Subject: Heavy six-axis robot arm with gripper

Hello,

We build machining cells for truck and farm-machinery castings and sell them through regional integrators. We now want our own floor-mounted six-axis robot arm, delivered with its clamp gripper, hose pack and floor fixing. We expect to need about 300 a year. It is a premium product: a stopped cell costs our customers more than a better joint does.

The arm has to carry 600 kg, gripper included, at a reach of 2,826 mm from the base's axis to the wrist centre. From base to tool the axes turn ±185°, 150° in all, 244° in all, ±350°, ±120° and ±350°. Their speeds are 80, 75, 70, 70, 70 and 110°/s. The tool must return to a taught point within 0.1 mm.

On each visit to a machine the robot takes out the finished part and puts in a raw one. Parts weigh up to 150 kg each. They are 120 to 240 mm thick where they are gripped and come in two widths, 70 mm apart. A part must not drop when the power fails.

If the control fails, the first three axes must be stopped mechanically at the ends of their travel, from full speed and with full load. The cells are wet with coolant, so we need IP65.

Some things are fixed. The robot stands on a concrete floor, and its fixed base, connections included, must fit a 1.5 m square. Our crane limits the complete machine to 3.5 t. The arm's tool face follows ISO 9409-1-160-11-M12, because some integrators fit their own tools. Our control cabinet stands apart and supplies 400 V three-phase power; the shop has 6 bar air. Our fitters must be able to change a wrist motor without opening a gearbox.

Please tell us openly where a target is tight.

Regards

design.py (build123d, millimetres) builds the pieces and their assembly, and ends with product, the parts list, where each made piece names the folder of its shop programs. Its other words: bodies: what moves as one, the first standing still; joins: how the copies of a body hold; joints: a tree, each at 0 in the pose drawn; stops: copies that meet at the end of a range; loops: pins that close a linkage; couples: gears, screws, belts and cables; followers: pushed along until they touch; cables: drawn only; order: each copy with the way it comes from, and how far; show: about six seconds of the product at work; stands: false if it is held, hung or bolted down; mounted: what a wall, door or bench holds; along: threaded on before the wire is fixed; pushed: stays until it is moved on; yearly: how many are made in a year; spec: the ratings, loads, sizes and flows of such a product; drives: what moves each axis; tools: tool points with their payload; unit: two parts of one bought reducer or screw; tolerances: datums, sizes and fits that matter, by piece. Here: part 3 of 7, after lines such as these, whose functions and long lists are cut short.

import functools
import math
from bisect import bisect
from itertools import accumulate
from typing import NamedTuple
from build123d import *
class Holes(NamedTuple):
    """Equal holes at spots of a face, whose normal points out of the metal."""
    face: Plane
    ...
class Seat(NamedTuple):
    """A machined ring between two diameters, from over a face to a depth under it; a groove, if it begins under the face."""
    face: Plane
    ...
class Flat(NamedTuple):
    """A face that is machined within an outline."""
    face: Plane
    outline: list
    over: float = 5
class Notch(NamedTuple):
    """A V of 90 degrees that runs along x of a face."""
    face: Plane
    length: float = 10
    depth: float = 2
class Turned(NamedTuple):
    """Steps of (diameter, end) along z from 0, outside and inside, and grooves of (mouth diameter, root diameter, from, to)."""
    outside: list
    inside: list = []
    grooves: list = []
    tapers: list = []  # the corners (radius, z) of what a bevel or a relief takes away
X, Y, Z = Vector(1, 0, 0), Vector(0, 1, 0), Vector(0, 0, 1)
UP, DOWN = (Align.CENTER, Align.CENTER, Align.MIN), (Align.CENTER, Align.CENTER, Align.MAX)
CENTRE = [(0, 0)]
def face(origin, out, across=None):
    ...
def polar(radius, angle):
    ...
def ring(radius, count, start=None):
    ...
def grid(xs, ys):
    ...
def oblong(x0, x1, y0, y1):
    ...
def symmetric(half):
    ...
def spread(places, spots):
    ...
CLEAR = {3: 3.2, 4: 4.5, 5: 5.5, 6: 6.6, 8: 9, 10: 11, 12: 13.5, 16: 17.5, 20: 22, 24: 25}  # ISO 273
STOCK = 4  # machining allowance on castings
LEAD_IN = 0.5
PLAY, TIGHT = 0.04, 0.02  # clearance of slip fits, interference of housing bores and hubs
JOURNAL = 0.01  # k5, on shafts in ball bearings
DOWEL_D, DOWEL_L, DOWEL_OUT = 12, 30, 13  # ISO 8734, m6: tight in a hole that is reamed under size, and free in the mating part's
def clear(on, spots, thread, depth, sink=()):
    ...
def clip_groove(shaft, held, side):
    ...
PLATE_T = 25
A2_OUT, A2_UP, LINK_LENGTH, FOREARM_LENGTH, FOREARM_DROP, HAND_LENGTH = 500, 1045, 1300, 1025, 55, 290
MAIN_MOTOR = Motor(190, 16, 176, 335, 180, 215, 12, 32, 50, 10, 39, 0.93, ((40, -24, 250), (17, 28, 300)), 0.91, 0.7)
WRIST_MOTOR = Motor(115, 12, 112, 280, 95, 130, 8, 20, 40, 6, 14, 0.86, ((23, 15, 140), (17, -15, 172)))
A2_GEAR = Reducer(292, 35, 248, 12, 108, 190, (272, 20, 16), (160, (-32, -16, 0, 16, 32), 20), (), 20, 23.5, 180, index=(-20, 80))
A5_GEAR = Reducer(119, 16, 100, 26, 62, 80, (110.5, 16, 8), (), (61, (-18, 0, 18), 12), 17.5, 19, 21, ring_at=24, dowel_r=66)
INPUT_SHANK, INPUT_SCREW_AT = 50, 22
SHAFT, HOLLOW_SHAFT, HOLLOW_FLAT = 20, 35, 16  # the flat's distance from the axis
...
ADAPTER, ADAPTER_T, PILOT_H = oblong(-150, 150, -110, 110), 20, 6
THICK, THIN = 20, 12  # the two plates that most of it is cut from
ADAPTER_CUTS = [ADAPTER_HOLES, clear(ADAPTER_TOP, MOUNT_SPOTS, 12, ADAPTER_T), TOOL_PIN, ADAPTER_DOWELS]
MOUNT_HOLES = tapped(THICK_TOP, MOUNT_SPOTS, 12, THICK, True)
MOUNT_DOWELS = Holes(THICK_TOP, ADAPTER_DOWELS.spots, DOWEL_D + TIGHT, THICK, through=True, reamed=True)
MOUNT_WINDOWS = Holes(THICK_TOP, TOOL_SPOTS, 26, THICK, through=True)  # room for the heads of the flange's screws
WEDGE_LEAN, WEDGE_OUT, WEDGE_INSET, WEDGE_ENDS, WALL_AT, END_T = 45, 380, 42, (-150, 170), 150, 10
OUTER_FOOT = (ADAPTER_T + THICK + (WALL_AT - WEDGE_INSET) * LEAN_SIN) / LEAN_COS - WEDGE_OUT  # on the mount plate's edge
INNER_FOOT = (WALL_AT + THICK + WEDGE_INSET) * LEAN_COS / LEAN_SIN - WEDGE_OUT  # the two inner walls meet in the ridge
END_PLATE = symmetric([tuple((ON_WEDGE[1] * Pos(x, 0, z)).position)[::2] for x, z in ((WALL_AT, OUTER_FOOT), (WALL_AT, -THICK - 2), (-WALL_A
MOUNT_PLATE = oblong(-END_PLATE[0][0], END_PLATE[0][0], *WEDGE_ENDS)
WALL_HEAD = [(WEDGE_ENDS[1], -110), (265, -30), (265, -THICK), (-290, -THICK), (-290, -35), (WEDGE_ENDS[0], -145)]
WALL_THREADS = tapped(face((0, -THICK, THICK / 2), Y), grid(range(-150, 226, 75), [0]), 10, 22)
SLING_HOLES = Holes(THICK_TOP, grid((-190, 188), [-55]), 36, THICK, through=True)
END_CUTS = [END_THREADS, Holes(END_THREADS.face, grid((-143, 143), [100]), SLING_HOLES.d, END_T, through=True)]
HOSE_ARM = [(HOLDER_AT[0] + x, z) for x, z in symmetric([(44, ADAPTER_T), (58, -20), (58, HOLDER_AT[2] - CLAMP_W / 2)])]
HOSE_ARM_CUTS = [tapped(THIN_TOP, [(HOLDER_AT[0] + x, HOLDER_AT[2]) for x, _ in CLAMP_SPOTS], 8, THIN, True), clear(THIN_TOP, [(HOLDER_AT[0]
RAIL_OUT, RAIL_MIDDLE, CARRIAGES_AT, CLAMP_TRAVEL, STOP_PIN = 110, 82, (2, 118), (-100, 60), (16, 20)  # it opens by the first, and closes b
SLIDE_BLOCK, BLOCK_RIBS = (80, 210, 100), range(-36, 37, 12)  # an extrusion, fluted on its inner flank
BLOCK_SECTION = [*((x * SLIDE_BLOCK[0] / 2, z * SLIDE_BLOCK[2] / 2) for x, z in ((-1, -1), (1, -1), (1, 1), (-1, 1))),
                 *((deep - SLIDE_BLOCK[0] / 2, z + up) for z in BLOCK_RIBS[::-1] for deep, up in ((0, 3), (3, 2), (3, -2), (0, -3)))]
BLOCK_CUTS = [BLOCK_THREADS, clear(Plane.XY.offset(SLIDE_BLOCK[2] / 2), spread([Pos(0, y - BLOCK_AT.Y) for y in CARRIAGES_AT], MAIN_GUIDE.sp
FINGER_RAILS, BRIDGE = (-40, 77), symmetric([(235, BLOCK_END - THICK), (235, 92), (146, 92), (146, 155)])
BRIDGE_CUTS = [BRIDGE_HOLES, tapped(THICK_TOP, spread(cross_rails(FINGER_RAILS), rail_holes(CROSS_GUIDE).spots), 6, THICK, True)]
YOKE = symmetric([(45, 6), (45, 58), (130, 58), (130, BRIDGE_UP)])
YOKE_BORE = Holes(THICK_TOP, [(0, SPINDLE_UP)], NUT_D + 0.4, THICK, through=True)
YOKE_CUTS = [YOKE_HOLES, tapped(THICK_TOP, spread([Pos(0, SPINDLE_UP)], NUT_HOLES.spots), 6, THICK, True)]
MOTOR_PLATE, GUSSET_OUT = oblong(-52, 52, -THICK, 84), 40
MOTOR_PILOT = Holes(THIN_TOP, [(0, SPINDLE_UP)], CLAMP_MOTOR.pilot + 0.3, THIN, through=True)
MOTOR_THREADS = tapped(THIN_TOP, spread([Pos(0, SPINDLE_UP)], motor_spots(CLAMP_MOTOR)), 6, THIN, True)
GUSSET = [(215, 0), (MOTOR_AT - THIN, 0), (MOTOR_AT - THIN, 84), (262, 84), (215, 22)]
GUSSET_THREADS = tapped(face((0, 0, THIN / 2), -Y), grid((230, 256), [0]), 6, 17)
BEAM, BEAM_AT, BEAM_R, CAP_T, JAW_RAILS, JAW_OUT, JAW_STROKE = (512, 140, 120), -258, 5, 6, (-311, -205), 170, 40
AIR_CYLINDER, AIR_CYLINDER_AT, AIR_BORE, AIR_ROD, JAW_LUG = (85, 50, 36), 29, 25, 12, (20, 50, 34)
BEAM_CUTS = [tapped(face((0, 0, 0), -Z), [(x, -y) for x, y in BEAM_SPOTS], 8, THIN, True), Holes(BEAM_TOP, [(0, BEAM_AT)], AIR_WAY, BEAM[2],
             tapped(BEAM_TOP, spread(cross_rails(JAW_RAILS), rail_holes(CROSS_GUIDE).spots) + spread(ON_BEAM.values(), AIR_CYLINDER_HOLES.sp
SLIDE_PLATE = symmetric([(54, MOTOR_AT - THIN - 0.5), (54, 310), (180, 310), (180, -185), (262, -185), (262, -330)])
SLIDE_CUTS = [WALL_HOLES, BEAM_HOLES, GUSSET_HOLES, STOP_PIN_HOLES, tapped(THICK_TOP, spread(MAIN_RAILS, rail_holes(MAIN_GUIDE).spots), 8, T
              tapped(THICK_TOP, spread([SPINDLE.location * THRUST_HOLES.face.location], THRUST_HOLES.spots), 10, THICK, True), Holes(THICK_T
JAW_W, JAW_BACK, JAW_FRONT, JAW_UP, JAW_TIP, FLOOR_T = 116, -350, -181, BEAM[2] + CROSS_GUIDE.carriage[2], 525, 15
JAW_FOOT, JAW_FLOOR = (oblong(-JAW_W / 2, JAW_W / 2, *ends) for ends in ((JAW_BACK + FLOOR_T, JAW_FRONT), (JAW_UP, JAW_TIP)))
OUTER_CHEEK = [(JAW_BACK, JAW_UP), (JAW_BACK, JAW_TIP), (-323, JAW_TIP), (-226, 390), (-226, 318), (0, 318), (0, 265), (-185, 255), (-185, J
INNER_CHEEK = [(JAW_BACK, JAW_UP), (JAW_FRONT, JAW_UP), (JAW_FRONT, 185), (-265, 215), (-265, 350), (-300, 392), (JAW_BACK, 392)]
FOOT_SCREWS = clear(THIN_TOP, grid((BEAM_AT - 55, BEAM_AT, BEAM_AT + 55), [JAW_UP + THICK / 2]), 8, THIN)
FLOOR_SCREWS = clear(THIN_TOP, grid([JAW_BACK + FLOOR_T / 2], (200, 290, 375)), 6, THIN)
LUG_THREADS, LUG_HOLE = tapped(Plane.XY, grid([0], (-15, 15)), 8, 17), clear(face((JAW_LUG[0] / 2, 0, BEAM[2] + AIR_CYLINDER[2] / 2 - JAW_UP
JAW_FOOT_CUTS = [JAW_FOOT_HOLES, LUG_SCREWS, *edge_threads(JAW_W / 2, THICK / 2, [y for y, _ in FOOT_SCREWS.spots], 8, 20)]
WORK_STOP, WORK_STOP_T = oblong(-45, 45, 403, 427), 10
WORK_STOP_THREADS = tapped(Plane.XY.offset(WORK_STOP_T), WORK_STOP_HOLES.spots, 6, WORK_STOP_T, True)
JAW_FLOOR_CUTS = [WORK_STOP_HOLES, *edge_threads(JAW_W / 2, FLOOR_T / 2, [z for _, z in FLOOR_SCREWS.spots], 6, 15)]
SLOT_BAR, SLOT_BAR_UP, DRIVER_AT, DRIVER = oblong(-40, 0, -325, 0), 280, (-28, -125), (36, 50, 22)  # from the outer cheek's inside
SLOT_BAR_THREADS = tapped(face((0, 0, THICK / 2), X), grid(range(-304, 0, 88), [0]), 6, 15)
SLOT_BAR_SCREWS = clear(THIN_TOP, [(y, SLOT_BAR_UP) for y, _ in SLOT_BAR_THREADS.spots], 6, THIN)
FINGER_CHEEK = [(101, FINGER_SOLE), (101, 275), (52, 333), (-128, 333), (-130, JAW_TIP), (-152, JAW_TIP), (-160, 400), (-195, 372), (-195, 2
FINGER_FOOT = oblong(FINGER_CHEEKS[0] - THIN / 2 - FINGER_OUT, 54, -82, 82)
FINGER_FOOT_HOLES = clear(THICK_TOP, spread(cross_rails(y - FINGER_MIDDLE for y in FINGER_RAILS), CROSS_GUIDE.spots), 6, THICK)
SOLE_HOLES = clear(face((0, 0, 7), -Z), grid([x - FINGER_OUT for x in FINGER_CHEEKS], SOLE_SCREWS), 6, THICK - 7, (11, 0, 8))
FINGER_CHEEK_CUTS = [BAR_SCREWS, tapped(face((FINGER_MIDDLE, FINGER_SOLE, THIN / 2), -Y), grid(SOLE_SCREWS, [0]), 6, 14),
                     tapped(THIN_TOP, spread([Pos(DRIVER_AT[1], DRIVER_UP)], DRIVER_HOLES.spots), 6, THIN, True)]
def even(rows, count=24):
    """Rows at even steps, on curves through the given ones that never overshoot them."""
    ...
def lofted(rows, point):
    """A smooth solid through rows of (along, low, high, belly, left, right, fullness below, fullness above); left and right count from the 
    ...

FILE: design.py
def ribbed(rows, point, count=58, draft=0.035, steps=20):
    """A large body through such rows, ruled between close ribs. All ribs have their points at the slopes of the middle rib's, so no strip between two ribs is twisted."""
    ribs = even(rows, count)
    middle = ribs[count // 2]

    def quarter(rib, end, side, full):
        """The last three say which of the row's sizes hold for it."""
        lean, power = math.copysign(draft * abs(rib[side]), rib[end] - rib[3]), rib[full] / (rib[full] - 1)
        reach, points = rib[end] - rib[3] - lean, []
        for k in range(steps + 1):
            slope = [size * math.sin(math.pi / 2 * n / steps) ** (middle[full] - 0.7) for size, n in ((reach / (middle[end] - middle[3]), steps - k), (rib[side] / middle[side], k))]
            up, out = ((v / sum(s ** power for s in slope) ** (1 / power)) ** (power - 1) for v in slope)
            points.append(Vector(point(rib[0], rib[3] + lean * (1 - out) + reach * up, rib[side] * out)))
        ways = [(Vector(point(0, *way)) - Vector(point(0, 0, 0))).normalized() * (b - a).length for way, a, b in (((-lean, rib[side]), *points[:2]), ((-reach, 0), *points[-2:]))]
        return Edge.make_spline(points, ways, parameters=list(range(steps + 1)), scale=False)
    return Solid.make_loft([Wire([quarter(rib, end, side, full) for side in (4, 5) for end, full in ((1, 6), (2, 7))]) for rib in ribs], True)

def staved(rows, point, sides=48):
    """A core through such rows, from a box of narrow flat staves that keep their direction from row to row; it lies within a millimetre or two of the curved shape."""
    def corners(along, low, high, belly, left, right, full_low, full_high):
        lines = []
        for out, up in ring(1, sides):
            reach, full = (high - belly, full_high) if up > 0 else (low - belly, full_low)
            power = full / (full - 1)
            lines.append((out, up, (abs(out * (right if out > 0 else left)) ** power + abs(up * reach) ** power) ** (1 / power)))
        return [point(along, belly + (a * f - d * c) / (a * e - d * b), (c * e - f * b) / (a * e - d * b)) for (a, b, c), (d, e, f) in zip(lines, [*lines[1:], lines[0]])]
    hoops = [corners(*row) for row in even(rows, 18)]
    staves = [(a[k - 1], a[k], b[k], b[k - 1]) for a, b in zip(hoops, hoops[1:]) for k in range(sides)]
    return Solid(Shell([Face(Wire.make_polygon(points)) for points in (hoops[0][::-1], *staves, hoops[-1])])).fix()


def hollowed(rows, wall):
    """The rows of the room inside a sculpted body."""
    def slope(k, i):
        a, b = rows[max(k - 1, 0)], rows[min(k + 1, len(rows) - 1)]
        return min(math.hypot(1, (b[i] - a[i]) / (b[0] - a[0])), 1.8)
    return [(r[0], r[1] + wall * slope(k, 1), r[2] - wall * slope(k, 2), r[3], r[4] + wall * slope(k, 4), r[5] - wall * slope(k, 5), *r[6:]) for k, r in enumerate(rows)]


def upright(along, high, side):
    return along, side, high


def outline(corners, radius=0):
    """A sketch through corners, rounded by a radius."""
    turning = sum(a[0] * b[1] - a[1] * b[0] for a, b in zip(corners, [*corners[1:], corners[0]]))
    shape = Face(Wire.make_polygon(corners if turning > 0 else corners[::-1]))
    return shape.fillet_2d(radius, shape.vertices()) if radius else shape


def oval(points):
    return Face(Wire([Edge.make_spline([Vector(p) for p in points], periodic=True)]))


def prism(on, sketch, height):
    return Solid.extrude(on * sketch, on.z_dir * height)


def drafted(on, corners, height, radius=0, draft=2):
    """A pad that narrows away from a face; a negative draft widens it."""
    middle = sum((Vector(c) for c in corners), Vector()) / len(corners)
    half = [max(abs(c[i] - tuple(middle)[i]) for c in corners) for i in (0, 1)]
    lean = abs(height) * math.tan(math.radians(draft))
    top = [tuple(m + (v - m) * (1 - lean / h) for v, m, h in zip(c, middle, half)) for c in corners]
    return Solid.make_loft([(on * outline(corners, radius)).outer_wire(), (on.offset(height) * outline(top, radius)).outer_wire()], True)


def spun(on, profile, radius=0):
    """A profile of (radius, height) revolved about a face's normal."""
    shape = outline(profile)
    if radius:
        shape = shape.fillet_2d(radius, [v for v in shape.vertices() if v.X > 0])
    return on * Solid.revolve(Plane.XZ * shape, 360, Axis.Z)


def rod(on, d, start, end, at=(0, 0)):
    return Solid.make_cylinder(d / 2, end - start, Plane(on.from_local_coords((*at, start)), on.x_dir, on.z_dir))


def sleeve(on, d, bore, start, end, at=(0, 0)):
    return rod(on, d, start, end, at).cut(rod(on, bore, start, end, at)) if bore else rod(on, d, start, end, at)


def block(x0, x1, y0, y1, z0, z1):
    return Solid.make_box(x1 - x0, y1 - y0, z1 - z0, Plane((x0, y0, z0)))


def crown(at, out, pull):
    """Gives the flat end of the part that is being built its draft, to both sides of the parting."""
    add(prism(Plane(at, out, out.cross(pull)).offset(-300), outline([(-0.5, 0), (-6, 240), (40, 240), (40, -240), (-6, -240)]), 600), mode=Mode.SUBTRACT)


def tap_drill(holes):
    return round(holes.d - holes.pitch + 0.01, 1)


def drilled_depth(holes):
    return holes.depth + (0 if holes.through else 2 * holes.pitch)


def lead_in(seat):
    """The height of a seat's mouth over its face, and the width and depth of the chamfer there."""
    width = LEAD_IN * (2 if seat.depth > 12 else 1)
    return 0 if seat.depth else seat.over, width, width * math.sqrt(3)


def swept(cut):
    """What a seat, flat, notch or pattern of holes takes away."""
    if isinstance(cut, Flat):
        return [prism(cut.face, outline(cut.outline, 9), cut.over)]
    if isinstance(cut, Notch):
        mouth = Face(Wire([Edge.make_line((-cut.length / 2, 0), (cut.length / 2, 0))]).offset_2d(cut.depth + 1))
        return [cut.face * Solid.extrude_taper(face((0, 0, 1), -Z) * mouth, -Z * (cut.depth + 0.9), 45)]
    if isinstance(cut, Seat) and not cut.fit:
        return [sleeve(cut.face, cut.d, cut.inner, -cut.depth, cut.over, at) for at in cut.spots]
    if isinstance(cut, Seat):
        (mouth, width, depth), r = lead_in(cut), cut.d / 2
        top = [(r + 1.5 * width, mouth + depth / 2), (cut.inner / 2, mouth + depth / 2)]
        hole = spun(Plane.XY, [(cut.inner / 2, -cut.depth), (r, -cut.depth), (r, mouth - depth), *top])
    else:
        end = cut.depth + cut.through
        steps = [(cut.sink[0] / 2, cut.sink[2]), (cut.sink[0] / 2, -cut.sink[1]), (cut.d / 2, -cut.sink[1])] if cut.sink else [(cut.d / 2, 0.5)]
        steps.append((cut.d / 2, -end))
        if cut.pitch and not cut.through:
            steps += [(tap_drill(cut) / 2, -end), (tap_drill(cut) / 2, -drilled_depth(cut))]
        hole = spun(Plane.XY, [(0, steps[0][1]), *steps, (0, steps[-1][1] - 0.3 * cut.d * cut.pointed)])
    return [cut.face.location * Pos(at) * hole for at in cut.spots]


def machine(cuts):
    """Takes them off the part that is being built."""
    for cut in cuts:
        add(swept(cut), mode=Mode.SUBTRACT)


def stepped(steps, way):
    """The corners (radius, z) of a turned outside (way 1) or bore (way -1), with a lead-in on each outer edge."""
    corners, start = [], 0
    for k, (d, end) in enumerate(steps):
        r = d / 2
        first, last = k == 0 or (d - steps[k - 1][0]) * way > 0, k == len(steps) - 1 or (d - steps[k + 1][0]) * way > 0
        corners += [(r - way * LEAD_IN, start), (r, start + LEAD_IN)] if first else [(r, start)]
        corners += [(r, end - LEAD_IN), (r - way * LEAD_IN, end)] if last else [(r, end)]
        start = end
    return corners


def groove(grooves):
    for mouth, root, start, end in grooves:
        add(sleeve(Plane.XY, *((mouth + 1, root) if mouth > root else (root, mouth - 1)), start, end), mode=Mode.SUBTRACT)


def turned(shape, cuts=()):
    bore = stepped(shape.inside, -1) if shape.inside else [(0, 0), (0, shape.outside[-1][1])]
    with BuildPart() as piece:
        with BuildSketch(Plane.XZ):
            Polygon(*stepped(shape.outside, 1), *bore[::-1], align=None)
        revolve(axis=Axis.Z)
        groove(shape.grooves)
        for corners in shape.tapers:
            add(spun(Plane.XY, corners), mode=Mode.SUBTRACT)
        machine(cuts)
    return piece.part


def plate(corners, thickness, cuts=(), radius=0):
    with BuildPart() as piece:
        extrude(outline(corners, radius), thickness)
        machine(cuts)
    return piece.part


def casting(outside, cores, cuts):
    with BuildPart() as piece:
        add(outside)
        for core in cores:
            add(core, mode=Mode.SUBTRACT)
        machine(cuts)
    return piece.part


def spur_outline(teeth):
    """Involute teeth of 20 degrees, one of them on +x."""
    pitch_r = SPUR_MODULE * teeth / 2
    base_r, root_r, tip_r = pitch_r * math.cos(math.radians(20)), pitch_r - 1.25 * SPUR_MODULE, pitch_r + SPUR_MODULE

    def unrolled(r):
        angle = math.acos(min(base_r / r, 1))
        return math.tan(angle) - angle
    radii = [root_r, max(base_r, (root_r + pitch_r) / 2), pitch_r, (pitch_r + tip_r) / 2, tip_r + 0.1]
    flank = [(r, math.degrees((math.pi * SPUR_MODULE / 2 - BACKLASH) / (2 * pitch_r) + unrolled(pitch_r) - unrolled(r))) for r in radii]
    return outline([polar(r, k * 360 / teeth + side * half) for k in range(teeth) for side in (-1, 1) for r, half in flank[::-side]])


def pear(radius, tail_radius, span):
    """The outline round a circle at the origin and another at -span on x."""
    angle = 90 + math.degrees(math.asin((radius - tail_radius) / span))
    (ax, ay), (bx, by) = polar(radius, angle), polar(tail_radius, angle)
    a, b, c, d = (ax, -ay), (ax, ay), (bx - span, by), (bx - span, -by)
    return Wire([Edge.make_three_point_arc(a, (radius, 0), b), Edge.make_line(b, c), Edge.make_three_point_arc(c, (-span - tail_radius, 0), d), Edge.make_line(d, a)])


def wrapped(wheels):
    """The line that runs anticlockwise round wheels of (centre, radius); one that presses on it from outside has a negative radius."""
    runs = []
    for (a, first), (b, second) in zip(wheels, [*wheels[1:], wheels[0]]):
        span = Vector(b) - Vector(a)
        out = span.normalized().rotate(Axis.Z, -math.degrees(math.acos((first - second) / span.length)))
        runs.append((Vector(a) + out * first, Vector(b) + out * second))
    return Wire([edge for (start, end), (onward, _) in zip(runs, [*runs[1:], runs[0]]) for edge in (Edge.make_line(start, end), Edge.make_tangent_arc(end, end - start, onward))])


def sector(inner, outer, start, end):
    a, b = ([polar(radius, angle) for angle in (start, (start + end) / 2, end)] for radius in (inner, outer))
    return Wire([Edge.make_three_point_arc(*b), Edge.make_line(b[2], a[2]), Edge.make_three_point_arc(*a[::-1]), Edge.make_line(a[0], b[0])])


def folded(corners, thickness):
    """The section of a sheet whose outside runs anticlockwise through right-angled corners."""
    ways = [(Vector(b) - Vector(a)).normalized() for a, b in zip(corners, corners[1:])]
    inward = [Z.cross(way) * thickness for way in ways]
    inner = [Vector(c) + a + b for c, a, b in zip(corners, [Vector(), *inward], [*inward, Vector()])]
    shape = outline([*corners, *((p.X, p.Y) for p in inner[::-1])])
    for radius, points in ((BEND_R + thickness, corners[1:-1]), (BEND_R, inner[1:-1])):
        shape = shape.fillet_2d(radius, [v for v in shape.vertices() if any((Vector(v) - Vector(p)).length < 1e-3 for p in points)])
    return shape


# ======== Base

def make_floor_plate():
    return plate(FLOOR_PLATE, PLATE_T, FLOOR_PLATE_CUTS, 12)


@functools.cache
def base_outside():
    with BuildPart() as base:
        add(spun(Plane.XY, BASE_SECTION))
        with PolarLocations(0, 4, PADS[0]):
            add(drafted(Plane.XY.offset(-STOCK), PAD_BOSS, PAD_H + 2 + STOCK, 8))
            add(drafted(Plane.XY.offset(PAD_H + 2), PAD_POCKET, 96, 26, -1.5), mode=Mode.SUBTRACT)
        with Locations((*polar(DECK_HOLE_R, BOX_ANGLE), BASE_ROOM[-3][1])):  # the harness passes here
            Cone(DECK_HOLE_D / 2 - 1, DECK_HOLE_D / 2, 40, align=UP, mode=Mode.SUBTRACT)
    return base.part


def base_cores():
    slot = prism(face((395, 0, SLOT_UP), X), outline(oblong(-SLOT_W / 2, SLOT_W / 2, -SLOT_H / 2, SLOT_H / 2), 22), 140)
    return [spun(Plane.XY, BASE_ROOM), *(Rot(0, 0, SLOT_ANGLE + 90 * k) * slot for k in range(4))]


def make_base():
    return casting(base_outside(), base_cores(), BASE_CUTS)


def band_half(window):
    with BuildPart() as band:
        with BuildSketch(Plane.XZ):
            Polygon(*oblong(BAND_R, BAND_R + BAND_T, 0, BAND_H), align=None)
        revolve(axis=Axis.Z, revolution_arc=BAND_ARC)
        machine([clear(face((*polar(BAND_R + BAND_T, a), BAND_SCREW_UP), (*polar(1, a), 0), Z), CENTRE, 6, BAND_T) for a in BAND_SCREWS])
        if window:
            middle, width, foot, head = BAND_WINDOW
            with BuildSketch(Plane.XZ.rotated((0, 0, middle - width / 2))):
                Polygon(*oblong(BAND_R - 5, BAND_R + 5, foot, head), align=None)
            revolve(axis=Axis.Z, revolution_arc=width, mode=Mode.SUBTRACT)
    return band.part


def make_front_band():
    return band_half(False)


def make_rear_band():
    return band_half(True)


PANEL_SECTION = [(PANEL_ROOT, -PANEL_W / 2), (PANEL_OUT, -PANEL_W / 2), (PANEL_OUT, PANEL_W / 2), (PANEL_ROOT, PANEL_W / 2)]


def make_connector_panel():
    with BuildPart() as panel:
        extrude(Plane.XY.offset(PANEL_FOOT) * folded(PANEL_SECTION, PANEL_T), PANEL_H)
        machine(PANEL_CUTS)
    return panel.part


def make_panel_lid():
    with BuildPart() as lid:
        with BuildSketch():
            Polygon(*oblong(PANEL_ROOT - 10, PANEL_OUT, -PANEL_W / 2, PANEL_W / 2), align=None)
            Circle(BAND_R + BAND_T + 0.1, mode=Mode.SUBTRACT)
        extrude(amount=PANEL_T)
        machine([SHELF_HOLES._replace(face=Plane.XY.offset(PANEL_T))])  # in the lower lid they drain the box
    return lid.part


def make_shelf():
    return plate(SHELF, SHELF_T, [SHELF_HOLES], 3)


def make_air_hood():
    with BuildPart() as hood:
        extrude(Plane.YZ * folded(HOOD_SECTION, PANEL_T), HOOD_L, X)
        machine([HOOD_PORT, HOOD_HOLES])
    return hood.part


CABLE_TUBE = Turned([(TUBE_OD + 4 * TIGHT, TUBE_LENGTH)], [(TUBE_ID, TUBE_LENGTH)])


def make_cable_tube():
    return turned(CABLE_TUBE)


def make_mastering_post():
    return turned(MARK_POST, [MARK_NOTCH])


def make_lever_foot():
    with BuildPart() as foot:
        extrude(Face(sector(*LEVER_FOOT)), PLATE_T, Z)
        fillet(foot.edges().filter_by(Axis.Z), 6)
        machine([LEVER_FOOT_HOLES, LEVER_FOOT_PINS])
    return foot.part


def make_lever_cheek():
    return plate(LEVER_CHEEK, LEVER_CHEEK_T, [LEVER_CHEEK_HOLE])


def make_lever_lug():
    with BuildPart() as lug:
        Box(*LEVER_LUG, align=DOWN)
        machine([LEVER_LUG_HOLE])
    return lug.part


def make_stop_lever():
    with BuildPart() as lever:
        with BuildSketch():
            Polygon(*symmetric(LEVER_FLANK), align=None)
            Circle(LEVER_HUB / 2)
            with Locations((0, LEVER_L)):
                Circle(LEVER_TIP / 2)
        extrude(amount=LEVER_T)
        machine([LEVER_HOLE, LEVER_STEP])
    return lever.part


def make_stop_dog():
    with BuildPart() as dog:
        extrude(outline(symmetric(DOG)), DOG_T)
        fillet(dog.edges().filter_by(Axis.Z).group_by(Axis.Y)[1].sort_by(Axis.X)[1:3], 8)
        machine([DOG_HOLES])
    return dog.part


# ======== Column

@functools.cache
def stand_outside():
    with BuildPart() as stand:
        add(spun(Plane.XY, [(0, -STOCK), (STAND_R + 1, -STOCK), (STAND_R, STAND_T), (0, STAND_T)]))
        with Locations((0, A1_OFFSET, STAND_T - 1)):
            Cone(44, 38, STAND_H + STOCK - STAND_T + 1, align=UP)
            with PolarLocations(0, 2, 45, 180):  # four ribs carry the motor's screws
                add(drafted(Plane.XY, oblong(-130, 130, -18, 18), STAND_H + STOCK - STAND_T + 1, 10, 1.2))
    return stand.part


def stand_cores():
    return [rod(STAND_TOP, INPUT_SHANK + 6, -STAND_H - 30, 30)]


def make_motor_stand():
    return casting(stand_outside(), stand_cores(), STAND_CUTS)


def make_resolver_box():
    with BuildPart() as box:
        Box(*RDC_SIZE, align=UP)
        with BuildSketch(Plane.XY.offset(RDC_FLOOR)):
            RectangleRounded(RDC_SIZE[0] - 2 * RDC_WALL, RDC_SIZE[1] - 2 * RDC_WALL, 9)
        extrude(amount=RDC_SIZE[2], mode=Mode.SUBTRACT)
        machine(RDC_CUTS)
    return box.part


def make_resolver_box_lid():
    return plate(oblong(-RDC_SIZE[0] / 2, RDC_SIZE[0] / 2, -RDC_SIZE[1] / 2 - 2, RDC_SIZE[1] / 2 + 2), LID_T, [RDC_LID_HOLES], 2)


def make_resolver_board():
    return plate(oblong(-BOARD[0] / 2, BOARD[0] / 2, -BOARD[1] / 2, BOARD[1] / 2), BOARD[2], [clear(Plane.XY.offset(BOARD[2]), BOARD_SPOTS, 3, BOARD[2])])


@functools.cache
def column_outside():
    with BuildPart() as column:
        body = ribbed(COLUMN_ROWS, upright)
        add(body)
        raised = ribbed([(*row[:5], row[5] + RELIEF, *row[6:]) for row in COLUMN_ROWS], upright)
        rim = oval(SIDE_OPENING).outer_wire().offset_2d(OPENING_RIM)
        for shape in (oval([tuple(rim @ (k / 20))[:2] for k in range(20)]), outline(CREASE), outline(TAIL_CREASE)):
            add(raised & prism(Plane.XZ.offset(-60), shape, -400))
        add(Pos(0, 0, RELIEF) * body & prism(Plane.XY.offset(1000), oval(TOP_RIM), 250))
        add(block(-600, 800, -500, 500, 200, 640), mode=Mode.SUBTRACT)
        add(prism(Plane.YZ.offset(-600), outline([(-600, SHOULDER_UP - 12), *oblong(-600, COLUMN_SIDE, SHOULDER_UP, 1500)[1:]], 25), 1400), mode=Mode.SUBTRACT)  # flat toward the link arm
        crown((COLUMN_ROWS[0][0], 0, A2_UP), -X, Y)
        crown((COLUMN_ROWS[-1][0], 0, A2_UP), X, Y)
        add(spun(Plane.XY, SKIRT))
        slope = spun(Plane.XY, [(r + RELIEF * (r > 0), z) for r, z in SKIRT])
        add([slope & drafted(Plane.XZ.offset(-250), oblong(*ends, SKIRT[5][1] - 2, SKIRT[6][1] + 6), -200) for ends in SKIRT_PADS])
        floor = A2_SEAT - STRIKER_FROM - 4  # room for the reducer's flange and the striker
        add(spun(A2_FACE, [(0, floor), (STRIKER_R[1] + 8, floor), (STRIKER_R[1] + 13, 220), (0, 220)]), mode=Mode.SUBTRACT)
        add(prism(RING_BACK.offset(-6), outline([polar(NECK_R - 5, 43), polar(380, 29), polar(400, 70), polar(NECK_R - 5, 70)], 3), STOP_T + 9), mode=Mode.SUBTRACT)  # and for the stop bar
        add(spun(A2_FACE, [(0, STOCK), (A2_GEAR.flange_r, STOCK), (A2_GEAR.flange_r + 1, -RING_T), (NECK_R, -RING_T), (NECK_R, -80), (NECK_R - 45, -150), (0, -150)]))
        for corners, depth in ((STOP_LUG, RING_T + STOCK), (STOP_LUG_HEAD, STOP_LUG_FROM + STOP_LUG_T)):
            add([RING_BACK.location * drafted(STOP_SEAT.face.offset(STOP_LUG_FROM), by_horn(horn, STOP_SEAT.face, corners), depth - STOP_LUG_FROM, 4, 1) for horn in HORNS])
        add(spun(TAIL, [(0, STOCK), (TAIL_R - 3, STOCK), (TAIL_R + 2, TAIL_FACE + 50), (TAIL_R - 20, TAIL_FACE + 10), (0, TAIL_FACE + 10)]))
        add(spun(TAIL, [(0, 10), (PIVOT_D / 2 - 2.5, 10), (PIVOT_D / 2 - 5, -PIVOT_DEPTH - 1), (0, -PIVOT_DEPTH - 1)]), mode=Mode.SUBTRACT)
        add(spun(TAIL_POCKET, [(0, 0), (30, 0), (36, 6), (44, 150), (0, 150)]), mode=Mode.SUBTRACT)
        fillet(column.faces(Select.LAST).filter_by(GeomType.CONE).sort_by(SortBy.AREA)[-1].edges().filter_by(GeomType.BSPLINE), 2)  # the pocket's rim
        add([spun(seat, [(0, 2), (27, 2), (36, -34), (0, -34)]) for seat in EYE_SEATS])
        extrude(Plane.XZ * outline(TAIL_PAD, 5), TAIL_PAD_W / 2, both=True, taper=1.2)
        add(spun(SKIRT_SCREW.face, [(0, 0), (12, 0), (28, -5), (0, -5)]))
    return column.part


@functools.cache
def column_cores():
    with BuildPart() as room:
        add(staved(hollowed(COLUMN_ROWS, COLUMN_WALL)[1:-1], upright))
        add(block(-470, 800, COLUMN_SIDE + COLUMN_WALL, 500, 655, 1400), mode=Mode.INTERSECT)
        wall = A2_SEAT - A2_MOTOR_SEAT
        add(spun(A2_FACE, [(0, 40), (392, 40), (388, -40), (378, -48), (305, -50), (290, wall + 2), (124.5, wall + 2), (122, wall - STOCK), (0, wall - STOCK)]), mode=Mode.SUBTRACT)
        add([spun(seat, [(0, 0), (40, 0), (28, -56), (0, -56)]) for seat in EYE_SEATS], mode=Mode.SUBTRACT)
        add(rod(TAIL_POCKET, 124, -20, 200), mode=Mode.SUBTRACT)
        add(rod(TAIL, 2 * (TAIL_R - 30), -170, -PIVOT_DEPTH - 26, (0, -10)))
        add(spun(Plane.XY, SKIRT_ROOM))
        extrude(Plane.XY.offset(980) * oval(TOP_OPENING), 260, Z)
        extrude(Plane.XZ.offset(-90) * oval(SIDE_OPENING), 320, Y)
        add(spun(A2_FACE, [(0, 30), (243, 30), (244, STOCK), (243, -16), (228, -RING_T), (86, -RING_T), (86, -100), (0, -100)]))
        add([rod(HOSE_OUTLET, OUTLET_D, -50, 25), rod(LEAD_INLET, INLET_D, -50, 25)])
    return [room.part]


def make_column():
    with BuildPart() as column:
        add(column_outside())
        add(column_cores(), mode=Mode.SUBTRACT)
        for kinds in ((Seat, Flat), Holes):
            add([tool for cut in COLUMN_CUTS if isinstance(cut, kinds) for tool in swept(cut)], mode=Mode.SUBTRACT)
    return column.part


@functools.cache
def stop_outside():
    def horn_corners(horn, depth, width, length):
        """Inner and outer corner at the buffer, then outer and inner at the tail, whose outer side leans in toward the bar."""
        seat, drop = math.tan(math.radians(HORN_DRAFT)) * (BUFFER_IN - depth) - BUFFER[1], length / 3
        corners = [(-width / 2, seat), (width / 2, seat), (width / 2 - drop, seat - length), (-width / 2, seat - length)]
        return spread([horn_place(*horn)], [(out * horn[1], ahead) for out, ahead in corners])

    (a, b, *_), (d, e, *_) = (horn_corners(horn, STOCK - 30, NOSE_W, 0) for horn in HORNS)
    inner = [polar(STOP_ENDS[0] if way else STOP_INNER, STOP_MIDDLE + way * STOP_ENDS[1]) for way in (-1, 0, 1)]
    back = [polar(r, STOP_MIDDLE + angle) for r, angle in (*STOP_BACK[:0:-1], *((r, -angle) for r, angle in STOP_BACK))]
    with BuildPart() as stop:
        with BuildSketch(Plane.XY.offset(-STOCK)) as bar:
            with BuildLine():
                Spline(e, *back[::-1], b)
                Polyline(b, a, inner[2])
                ThreePointArc(*inner[::-1])
                Polyline(inner[0], d, e)
            make_face()
            fillet(bar.vertices(), STOP_ROUND + 4)
        extrude(amount=STOP_T + STOCK, taper=2)
        fillet(stop.faces().sort_by(Axis.Z)[-1].edges(), STOP_ROUND)
        start, end, depth = STOP_RECESS
        add(Solid.make_loft([Pos(0, 0, z) * sector(STOP_INNER - 10, STOP_OUTER + 10, start - grown, end + grown) for z, grown in ((STOP_T - depth, 0), (STOP_T + 1, 1))], True), mode=Mode.SUBTRACT)
        radius, angle, size, depth = STOP_DIMPLE
        for horn in HORNS:
            add(spun(Plane((*polar(radius, STOP_MIDDLE + horn[1] * angle), STOP_T)), [(0, -depth), (size - 4, -depth), (size + 2, 4), (0, 4)], 3), mode=Mode.SUBTRACT)
            add(Solid.make_loft([Pos(0, 0, -row[0]) * outline(horn_corners(horn, *row), 4).outer_wire() for row in HORN_ROWS]))
    return stop.part

def make_stop_bar():
    return casting(stop_outside(), [], STOP_CUTS)


# ======== Link arm and counterbalance

def along_link(along, across, side):
    return across, side + LINK_PARTING, along


@functools.cache
def link_outside():
    parting = face((0, LINK_PARTING, 0), -Y)
    (start, end), (inner, outer) = STRIKER, STRIKER_R
    with BuildPart() as link:
        add(ribbed(LINK_ROWS, along_link))
        add(spun(face((0, 0, 0), Y), [(0, HUB_BACK), (HUB_R, HUB_BACK), (HUB_R + 1, LINK_PARTING), (HUB_R - 2, HUB_LIP + STOCK), (0, HUB_LIP + STOCK)]))
        for root, tip, top, inset in ((HUB_R - 15, inner + 20, HUB_LIP - 2, 1), (inner - 4, outer + 4, STRIKER_FROM, -0.7)):  # the striker's web and head
            add(Solid.make_loft([parting * sector(root, tip, start + inset, end - inset),
                                 parting.offset(LINK_PARTING - top) * sector(root + 4, tip - 4, start + inset + 0.7, end - inset - 0.7)], True))
        for first, last in STRIKER_POCKETS:
            add(Solid.make_loft([parting.offset(-up) * sector(HUB_R + 10 - grown, outer - 24 + grown, first - grown / 5, last + grown / 5) for up, grown in ((LINK_WALL, 0), (170, 4))], True),
                mode=Mode.SUBTRACT)
        add([prism(seat, outline(oblong(-80, 80, -A2_BUFFER[1] / 2 - 2, 60)), 150) for seat in STRIKER_SEATS], mode=Mode.SUBTRACT)
        add(drafted(face((ROD_PIN[0], HUB_BACK + 1, ROD_PIN[1]), -Y), CLEVIS, HUB_BACK + 1 - EAR_FACE + STOCK, 30, 1.2))
        add(Solid.make_loft([face((0, y, LINK_LENGTH), -Y, -Z) * sector(ELBOW_LUG_R[0] + lean, ELBOW_LUG_R[1] - lean, -half, half)
                             for y, lean, half in ((LINK_PARTING, 0, ELBOW_LUG_HALF + 0.6), (ELBOW_LUG_FROM, 1.8, ELBOW_LUG_HALF))], True))
        add(spun(A2_HUB, [(0, -10), (112, -10), (120, 3 + STOCK), (202, 3 + STOCK), (208, 1), (250, 1), (253, 8), (255, 60), (0, 60)]), mode=Mode.SUBTRACT)
        add(spun(A3_HUB, [(0, -38), (166, -38), (160, 3 + STOCK), (0, 3 + STOCK)]))
        add(spun(A3_HUB, [(0, -8), (68, -8), (78, 10), (0, 10)]), mode=Mode.SUBTRACT)
        for seat in CLAMP_SEATS:
            add(spun(seat, [(0, STOCK), (56, STOCK), (64, -28), (0, -28)]))
    return link.part


@functools.cache
def link_cores():
    with BuildPart() as room:
        add(lofted(hollowed(LINK_ROWS, LINK_WALL)[1:8], along_link))
        add(rod(Plane.XZ, 2 * HUB_R + 20, 150, -HUB_BACK), mode=Mode.SUBTRACT)
        add(rod(Plane.XZ, 170, 150, 450, ROD_PIN), mode=Mode.SUBTRACT)
        add(rod(A3_CARRIER_HOLES.face, 340, -60, 2), mode=Mode.SUBTRACT)
        add(spun(A3_CARRIER_HOLES.face, [(0, 2), (134, 2), (140, 170), (0, 170)]))  # open hub at the elbow
        clevis = face((ROD_PIN[0], HUB_BACK, ROD_PIN[1]), -Y)
        add(prism(Plane.XZ.offset(-HUB_BACK), outline(ARCH, 20), 190).cut(prism(clevis, outline(CLEVIS, 30), HUB_BACK - EAR_FACE + STOCK)))
        add(prism(clevis, outline(ROD_ROOM), HUB_BACK - ROD_SLOT))
    return [room.part]


def make_link_arm():
    return casting(link_outside(), link_cores(), LINK_CUTS)


def bearing_eye(radius, nose, width, cuts):
    with BuildPart() as eye:
        with BuildSketch():
            Circle(radius)
            Polygon(*oblong(0, nose, -width / 2, width / 2), align=None)
        extrude(amount=EYE_T)
        machine(cuts)
    return eye.part


def make_cylinder_eye():
    return bearing_eye(EYE_R, EYE_NOSE, EYE_NOSE_W, EYE_CUTS)


def make_rod_eye():
    return bearing_eye(ROD_EYE_R, ROD_END_L + 2, EYE_T, [*ROD_EYE_CUTS, ROD_EYE_THREAD, ROD_EYE_LOCK])


def make_cylinder_foot():
    return turned(CYLINDER_FOOT)


def make_barrel():
    return turned(BARREL, BARREL_CUTS)


def make_manifold():
    with BuildPart() as manifold:
        Box(*MANIFOLD, align=UP)
        Cylinder(BARREL_D / 2 - 4, MANIFOLD[2], align=UP, mode=Mode.SUBTRACT)
        machine(MANIFOLD_CUTS)
    return manifold.part


def make_gland():
    return turned(GLAND, [GLAND_HOLES])


def make_piston():
    return turned(PISTON)


def make_piston_rod():
    return turned(PISTON_ROD, ROD_CUTS + ROD_FLATS)


def make_pivot_pin():
    return turned(PIVOT_PIN)


def make_pivot_spacer():
    return turned(PIVOT_SPACER)


def make_clevis_pin():
    return turned(CLEVIS_PIN)


def make_rod_spacer():
    return turned(ROD_SPACER)


# ======== Forearm

@functools.cache
def arm_outside():
    with BuildPart() as arm:
        add(lofted(ARM_ROWS, upright))
        add(lofted([(*row[:5], row[5] + RELIEF, *row[6:]) for row in ARM_ROWS], upright) & prism(Plane.XZ.offset(-30), outline(ARM_CREASE, 8), -100))
        add([spun(seat, [(0, 0), (11, 0), (15, -30), (0, -30)]) for seat in CLIP_SEATS])
        add(spun(face((0, 0, 0), Y), DRUM))
        add(spun(A3_FACE, [(0, STOCK), (212, STOCK), (230, 70), (0, 70)]), mode=Mode.SUBTRACT)  # room for the reducer's flange
        add(drafted(A3_MOTOR_FACE.offset(STOCK), oblong(-102, 102, -102, 102), 80, 12, -8), mode=Mode.SUBTRACT)
        for side in (-1, 1):  # lugs for the counterweight
            lug = [(x, side * z - FOREARM_DROP) for x, z in ((-356, 165), (-244, 165), (-252, 242), (-348, 242))]
            add([drafted(Plane.XZ, lug, LUG_T, 10), drafted(Plane.XZ, lug, -STOCK, 10)])
        for x in TRAY_FEET:  # feet for the hose box
            foot = [(p.X, p.Z) for p in (HOSE_BOX_ON_ARM.from_local_coords((x + dx, 0, z)) for dx, z in ((-50, -108), (50, -108), (40, STOCK), (-40, STOCK)))]
            add([drafted(Plane.XZ, foot, 28, 4), drafted(Plane.XZ, foot, -28, 4)])
        for side in (-1, 1):  # pockets thin the rear foot
            add(drafted(Plane.XZ.offset(10 * side), [(-180, 146), (-156, 146), (-114, 184), (-114, 204), (-176, 204)], 20 * side, 6, -3), mode=Mode.SUBTRACT)
    return arm.part


@functools.cache
def arm_cores():
    with BuildPart() as room:
        add(lofted(hollowed(ARM_ROWS, ARM_WALL), upright))
        add(block(ARM_REAR + 24, ARM_FRONT - 32, -200, 200, -300, 300), mode=Mode.INTERSECT)
        add(spun(A3_FACE, [(0, 60), (245, 60), (225, -20), (190, -A3_FLOOR - 14), (0, -A3_FLOOR - 14)]), mode=Mode.SUBTRACT)
        add(drafted(A3_MOTOR_FACE.offset(-25), oblong(-114, 114, -114, 114), 120, 20, -8), mode=Mode.SUBTRACT)
        add(spun(face((0, 0, 0), Y), [(0, A3_SEAT + A3_FLOOR + 15), (187, A3_SEAT + A3_FLOOR + 15), (187, 8), (160, 26), (0, 26)], 8))
        add(rod(A3_MOTOR_FACE, MAIN_MOTOR.pilot - 2 * STOCK, -40, 60))
        add(rod(ARM_NOSE, HOUSING_PILOT - 2 * STOCK, -40, 50))
        extrude(ARM_NOSE.offset(-40) * outline(oblong(-28, 28, -143, 143), 26), 90)
        add([rod(ARM_BACK, WRIST_MOTOR.pilot - 2 * STOCK, -30, 50, at) for at in SHAFT_ROW])
        add([rod(ARM_END_HOLES.face, 20, 0, 56, at) for at in ARM_END_HOLES.spots])
    return [room.part, spun(A3_FACE, [(0, 30), (163, 30), (164, STOCK), (163, -A3_FLOOR), (0, -A3_FLOOR)])]


def make_forearm():
    return casting(arm_outside(), arm_cores(), ARM_CUTS)


def make_elbow_stop():
    with BuildPart() as stop:
        extrude(Face(sector(*ELBOW_STOP_R, *ELBOW_STOP)), ELBOW_STOP_T, Z)
        for holes in ELBOW_BUFFERS:
            split(bisect_by=holes.face, keep=Keep.BOTTOM)
        machine([ELBOW_STOP_HOLES, ELBOW_STOP_PINS, *ELBOW_BUFFERS])
    return stop.part


@functools.cache
def weight_outside():
    with BuildPart() as weight:
        add(lofted(WEIGHT_ROWS, upright))
        crown((WEIGHT_ROWS[0][0], 0, -FOREARM_DROP), -X, Y)
        for side in (-1, 1):  # a crease along each flank
            add(prism(face((-900, 0, -FOREARM_DROP), X), outline([(side * 131, 0), (side * 150, -26), (side * 150, 26)]), 420), mode=Mode.SUBTRACT)
        extrude(Plane((TUNNEL_AT[0], 0, TUNNEL_AT[1])) * outline(SLING_NOTCH, 28), 100, Z, mode=Mode.SUBTRACT)
    return weight.part


@functools.cache
def weight_cores():
    flare = [(0, -170), (48, -170), (48, -135), (TUNNEL_D / 2 + 3, -80), (TUNNEL_D / 2, 0), (TUNNEL_D / 2 + 3, 80), (48, 135), (48, 170), (0, 170)]
    tunnel, tunnel_wall = (spun(face((TUNNEL_AT[0], 0, TUNNEL_AT[1]), Y), [(r + wall * (r > 0), y) for r, y in flare]) for wall in (0, 12))
    with BuildPart() as room:
        extrude(Plane.XZ * outline(WEIGHT_WINDOW, 14), 170, both=True)
        for rear, half_w, half_h in WEIGHT_ROOMS:
            add(prism(face((rear, 0, -FOREARM_DROP), X), outline(oblong(-half_w, half_w, -half_h, half_h), 24), 330).cut(tunnel_wall))
        for side in (-1, 1):  # half laps over the forearm's lugs
            lap = [(-364, -170), (-364, -STOCK), (-250, -STOCK), (-242, 8), (-150, 8), (-150, -170)]
            add(prism(Plane.XY.offset(side * 240 - 50 - FOREARM_DROP), outline(lap), 100))
    return [room.part, tunnel]


def make_counterweight():
    return casting(weight_outside(), weight_cores(), WEIGHT_CUTS)


def keyway(at):
    add(prism(face((SHAFT / 2 - KEY_SEAT, 0, at), X), outline(oblong(-KEY_W / 2, KEY_W / 2, -KEY_L / 2, KEY_L / 2), KEY_W / 2 - 0.01), KEY_W), mode=Mode.SUBTRACT)


def keyed_shaft(shaft, d=SHAFT + JOURNAL):
    start, end = shaft.ends
    with BuildPart() as piece:
        add(rod(Plane.XY, d, start, end))
        if shaft.race:
            groove([(d, SHAFT, RACE_FROM, end)])
        chamfer([piece.edges().filter_by(GeomType.CIRCLE).sort_by(Axis.Z)[k] for k in (0, -1)], LEAD_IN)
        groove(clip_groove(SHAFT, *clip) for clip in shaft.clips)
        for middle in shaft.keys:
            keyway(middle)
    return piece.part


def make_drive_shaft():
    return keyed_shaft(SHAFTS["Drive shaft"], SHAFT)


def make_pulley_shaft():
    return keyed_shaft(SHAFTS["Pulley shaft"])


def make_centre_shaft():
    return keyed_shaft(SHAFTS["Centre shaft"])


def make_a5_cross_shaft():
    return keyed_shaft(SHAFTS["A5 cross shaft"])


def make_a6_cross_shaft():
    return keyed_shaft(SHAFTS["A6 cross shaft"])


def make_a6_idler_shaft():
    return keyed_shaft(SHAFTS["A6 idler shaft"])


HUB_KEYWAY = SHAFT / 2 + 2.8


def make_coupling():
    with BuildPart() as coupling:
        add(turned(COUPLING, [COUPLING_HOLES]))
        add(block(0, HUB_KEYWAY, -KEY_W / 2, KEY_W / 2, -1, 100), mode=Mode.SUBTRACT)
    return coupling.part


# ======== Wrist

@functools.cache
def housing_outside():
    top = HOUSING_L + STOCK
    with BuildPart() as housing:
        add(spun(Plane.XY, [(0, -STOCK), (HOUSING_R + 1, -STOCK), (HOUSING_R - 2, top), (116, top), (113, HOUSING_FLOOR + 8), (105, HOUSING_FLOOR), (0, HOUSING_FLOOR)]))
    return housing.part


def make_wrist_housing():
    return casting(housing_outside(), [], HOUSING_CUTS)


def make_a4_pinion():
    (_, _), (_, start), (tip, end) = PINION.outside
    with BuildPart() as pinion:
        add(turned(PINION))
        add(rod(Plane.XY, tip + 2, start, end).cut(prism(Plane.XY.offset(start), spur_outline(PINION_TEETH), end - start)), mode=Mode.SUBTRACT)
        keyway(KEY_FROM_END)
    return pinion.part


def make_a4_wheel():
    with BuildPart() as wheel:
        add(turned(WHEEL))
        extrude(spur_outline(WHEEL_TEETH), WHEEL_W, mode=Mode.INTERSECT)
        add(block(0, WHEEL_KEY[1], -WHEEL_KEY[0] / 2, WHEEL_KEY[0] / 2, -1, 50), mode=Mode.SUBTRACT)
    return wheel.part


def fork_slot(grown):
    """The room that the hand sweeps, with draft from the parting."""
    def level(z):
        root, half = SLOT_ROOT + grown * 1.2 + abs(z) * math.tan(math.radians(SLOT_RAMP)), SLOT_HALF + grown + abs(z) * 0.025
        return (Plane.XY.offset(z) * outline(oblong(-root, 300, -half, half), 70 + grown)).outer_wire()
    return Solid.make_loft([level(-160), level(0), level(160)], True)


@functools.cache
def fork_outside():
    with BuildPart() as fork:
        add(lofted(FORK_ROWS, lambda along, across, side: (along, across, side)))
        add(block(-500, 200, FORK_FAR + 8, FORK_NEAR + STOCK, -200, 200), mode=Mode.INTERSECT)
        extrude(FAR_FACE.offset(STOCK) * Face(pear(COVER_R, COVER_TAIL_R, -A5_CROSS)), -62)  # seat of the belt cover
        add([drafted(Plane.XY, FORK_LUG, side * 12, 3) for side in (-1, 1)])
        add(fork_slot(0), mode=Mode.SUBTRACT)
    return fork.part


@functools.cache
def fork_cores():
    with BuildPart() as room:
        add(lofted(hollowed(FORK_ROWS, FORK_WALL)[:5], lambda along, across, side: (along, across, side)))
        add(block(FORK_REAR + 36, -92, FORK_FAR + 40, FORK_NEAR - 18, -200, 200), mode=Mode.INTERSECT)
        add(fork_slot(10), mode=Mode.SUBTRACT)
        add([spun(NOSE_BORE, [(0, 10), (50, 10), (27, -NOSE_DEPTH - 3), (0, -NOSE_DEPTH - 3)]), *(rod(holes.face, 44, -22, 0) for holes in A5_BUFFERS)], mode=Mode.SUBTRACT)
        add(rod(FORK_BACK, 64, -50, 60))
        add([rod(FAR_FACE, 64, -110, 50, at) for at in CROSS_SPOTS])
    return [room.part, rod(FAR_FACE, 2 * (A5_GEAR.body_r - STOCK), -50, 50), rod(NEAR_FACE, 72, -95, 50)]


def make_fork():
    return casting(fork_outside(), fork_cores(), FORK_CUTS)


COVER_HOLES = clear(face((0, 0, 0), -Z), COVER_SPOTS, 6, COVER_T)
COVER_SEATS = Holes(Plane.XY.offset(COVER_T - SPOT_FACE), COVER_SPOTS, CLEAR[6], 1, sink=(10.5, 0, SPOT_FACE + 1))
COVER_CUTS = [Flat(COVER_HOLES.face, COVER_SEAT), COVER_HOLES, COVER_SEATS]


def dome(rows):
    return Solid.make_loft([Pos(0, 0, z) * pear(r, tail, -A5_CROSS) for z, r, tail in rows], True)


@functools.cache
def cover_outside():
    with BuildPart() as cover:
        add(dome([(-STOCK, COVER_R + 0.5, COVER_TAIL_R + 0.5), (COVER_T, COVER_R, COVER_TAIL_R)]))
        add(dome(COVER_ROWS))
    return cover.part


def make_belt_cover():
    return casting(cover_outside(), [dome(COVER_ROOM)], COVER_CUTS)


def make_cartridge():
    return turned(CARTRIDGE, [CARTRIDGE_HOLES])


def make_a5_lid():
    return turned(A5_LID, LID_CUTS)


def make_roller_post():
    return turned(ROLLER_POST)

def make_long_spacer():
    return turned(LONG_SPACER)


def make_trunnion():
    return turned(TRUNNION, [TRUNNION_HOLES])


CAP_CROWN = 30  # radius of its flat middle
CAP_ARC = ((CAP_R - CAP_CROWN) ** 2 + (CAP_H - CAP_RIM) ** 2) / (2 * (CAP_H - CAP_RIM))


def make_wrist_cap():
    with BuildPart() as cap:
        with BuildSketch(Plane.XZ):
            with BuildLine():
                Polyline((CAP_CROWN, CAP_H), (0, CAP_H), (0, CAP_RECESS[1]), CAP_RECESS, (CAP_RECESS[0], 0), (CAP_R, 0), (CAP_R, CAP_RIM))
                RadiusArc((CAP_R, CAP_RIM), (CAP_CROWN, CAP_H), -CAP_ARC)
            make_face()
        revolve(axis=Axis.Z)
        machine([CAP_HOLES])
    return cap.part


@functools.cache
def hand_outside():
    with BuildPart() as hand:
        add(spun(face((0, 0, 0), Y), HAND_BARREL, 12))
        add(spun(face((0, 0, 0), X), HAND_NOSE))
        raised = spun(face((0, 0, 0), X, -Y), [(r + RELIEF * (r > 0), x) for r, x in HAND_NOSE])
        add(raised & prism(Plane.XZ, outline([*HAND_SHOULDER, *((x, -z) for x, z in HAND_SHOULDER[-2::-1])]), -SLOT_HALF))
        add([drafted(Plane.XY, HAND_LUG, side * 12, 3) for side in (-1, 1)])
    return hand.part


@functools.cache
def hand_cores():
    with BuildPart() as room:
        add(spun(face((0, 0, 0), Y), [(0, -68), (76, -68), (88, -50), (88, 55), (74, 77), (49, 77), (49, 160), (0, 160)], 4))
        add(spun(face((0, 0, 0), X), [(0, 60), (32, 60), (32, 132), (76, 132), (84, 142), (84, A6_SEAT + STOCK), (104, A6_SEAT + STOCK), (104, 290), (0, 290)]))
    return [room.part]


def make_hand():
    return casting(hand_outside(), hand_cores(), HAND_CUTS)


def make_a5_tube():
    return turned(TUBE, TUBE_CUTS)


def make_tool_flange():
    return turned(TOOL_FLANGE, TOOL_FLANGE_CUTS)


# ======== Hose pack

TRAY_SECTION = [(TRAY_LIP - TRAY_W / 2, TRAY_H), (-TRAY_W / 2, TRAY_H), (-TRAY_W / 2, 0), (TRAY_W / 2, 0), (TRAY_W / 2, TRAY_H), (TRAY_W / 2 - TRAY_LIP, TRAY_H)]


def make_hose_tray():
    with BuildPart() as tray:
        extrude(Plane.YZ * folded(TRAY_SECTION, TRAY_T), TRAY_L / 2, both=True)
        machine(TRAY_CUTS)
    return tray.part


def make_tray_bridge():
    with BuildPart() as bridge:
        extrude(outline(TRAY_BRIDGE, 4), TRAY_T)
        extrude([outline(window, 3) for window in BRIDGE_WINDOWS], TRAY_T, mode=Mode.SUBTRACT)
    return bridge.part


def make_tray_panel():
    return plate(TRAY_PANEL, TRAY_T, radius=4)


def make_bridge_leg():
    return plate(BRIDGE_LEG, TRAY_T, radius=4)


def make_outrigger():
    return plate(OUTRIGGER, OUTRIGGER_T, [OUTRIGGER_HOLES], 6)


def make_interface_plate():
    with BuildPart() as interface:
        with BuildSketch():
            add(outline(INTERFACE_PLATE, 4))
            with Locations(*INTERFACE_SLOTS):
                SlotOverall(*INTERFACE_SLOT, mode=Mode.SUBTRACT)
        extrude(amount=PANEL_T)
        machine([*INTERFACE_HOLES.values(), INTERFACE_STUD])
    return interface.part


def make_hose_clamp():
    """Half of a split clamp: the hose runs along y through the origin."""
    reach, height, wall = HOSE / 2 + 21, CLAMP_H, 2.5
    with BuildPart() as half:
        add(drafted(Plane.XY, oblong(-reach, reach, -CLAMP_W / 2, CLAMP_W / 2), height, 8, 0.7))
        for side in (-1, 1):  # cored out beside a middle rib
            pocket = drafted(Plane.XY.offset(wall), oblong(wall + 0.5 - reach, reach - wall - 0.5, side * 1.4, side * (CLAMP_W / 2 - wall - 0.5)), height, 8 - wall - 0.5, -0.7)
            bosses = (spun(Plane((*spot, 0)), [(0, 0), (7.6, 0), (6.9, height + 5), (0, height + 5)]) for spot in CLAMP_SPOTS)
            pocket = pocket.cut(rod(Plane.XZ, HOSE + 2 * wall, -CLAMP_W, CLAMP_W), *bosses).solid()
            add(pocket.fillet(wall / 2, [edge for edge in pocket.edges() if edge.bounding_box().min.Z < height]), mode=Mode.SUBTRACT)
        add(rod(Plane.XZ, HOSE, -CLAMP_W, CLAMP_W), mode=Mode.SUBTRACT)
        with Locations(*CLAMP_SPOTS):
            Cone(4.25, 4.85, height, align=UP, mode=Mode.SUBTRACT)
    return half.part


# ======== Gripper

def make_adapter():
    with BuildPart() as adapter:
        extrude(outline(ADAPTER, 30), ADAPTER_T)
        Cylinder((TOOL_PILOT.d - PLAY) / 2, PILOT_H, align=DOWN)
        machine(ADAPTER_CUTS)
    return adapter.part


def make_mount_plate():
    return plate(MOUNT_PLATE, THICK, [MOUNT_HOLES, MOUNT_DOWELS, MOUNT_WINDOWS])


def make_end_plate():
    return plate(END_PLATE, END_T, END_CUTS)


def wedge_wall(foot):
    return plate([*grid(WEDGE_ENDS, [foot]), *WALL_HEAD], THICK, [WALL_THREADS, SLING_HOLES])


def make_outer_wall():
    return wedge_wall(OUTER_FOOT)


def make_inner_wall():
    return wedge_wall(INNER_FOOT)


def make_hose_arm():
    return plate(HOSE_ARM, THIN, HOSE_ARM_CUTS)


def make_slide_plate():
    return plate(SLIDE_PLATE, THICK, SLIDE_CUTS, 1.5)


def make_beam():
    length, width, height = BEAM
    with BuildPart() as beam:
        with BuildSketch(face((0, BEAM_AT, height / 2), X)):
            RectangleRounded(width, height, BEAM_R)
            Rectangle(width - 2 * THIN, height - 2 * THIN, mode=Mode.SUBTRACT)
        extrude(amount=length / 2, both=True)
        machine(BEAM_CUTS)
    return beam.part


def make_beam_cap():
    vent = Holes(Plane.XY.offset(CAP_T), [(0, BEAM[2] / 2)], 12, CAP_T, through=True)
    return plate(oblong(-BEAM[1] / 2, BEAM[1] / 2, 0, BEAM[2]), CAP_T, [vent], BEAM_R)


def make_motor_plate():
    return plate(MOTOR_PLATE, THIN, [MOTOR_PILOT, MOTOR_THREADS])


def make_gusset():
    return plate(GUSSET, THIN, [GUSSET_THREADS])


def make_slide_block():
    with BuildPart() as slide:
        extrude(Plane.XZ * outline(BLOCK_SECTION), SLIDE_BLOCK[1] / 2, both=True)
        machine(BLOCK_CUTS)
    return slide.part


def make_yoke():
    return plate(YOKE, THICK, [YOKE_BORE, *YOKE_CUTS], 4)


def make_slide_bridge():
    return plate(BRIDGE, THICK, BRIDGE_CUTS, 4)


def make_jaw_foot():
    return plate(JAW_FOOT, THICK, JAW_FOOT_CUTS)


def make_jaw_lug():
    with BuildPart() as lug:
        Box(*JAW_LUG, align=DOWN)
        machine([LUG_THREADS, LUG_HOLE])
    return lug.part


def make_jaw_floor():
    return plate(JAW_FLOOR, FLOOR_T, JAW_FLOOR_CUTS)


def make_outer_cheek():
    return plate(OUTER_CHEEK, THIN, [FOOT_SCREWS, FLOOR_SCREWS, SLOT_BAR_SCREWS], 3)


def make_inner_cheek():
    return plate(INNER_CHEEK, THIN, [FOOT_SCREWS, FLOOR_SCREWS], 3)


def make_work_stop():
    return plate(WORK_STOP, WORK_STOP_T, [WORK_STOP_THREADS], 3)


def make_slot_bar():
    with BuildPart() as bar:
        with BuildSketch():
            add(outline(SLOT_BAR, 2))
            with Locations(Vector(DRIVER_AT) - Y * sum(CLAMP_TRAVEL) / 2):
                SlotCenterToCenter(CLAMP_TRAVEL[1] - CLAMP_TRAVEL[0] + 8, DOWEL_D + 0.3, rotation=90, mode=Mode.SUBTRACT)
        extrude(amount=THICK)
        machine([SLOT_BAR_THREADS])
    return bar.part


def make_finger_foot():
    return plate(FINGER_FOOT, THICK, [FINGER_FOOT_HOLES, SOLE_HOLES], 2)


def make_finger_cheek():
    return plate(FINGER_CHEEK, THIN, FINGER_CHEEK_CUTS, 3)
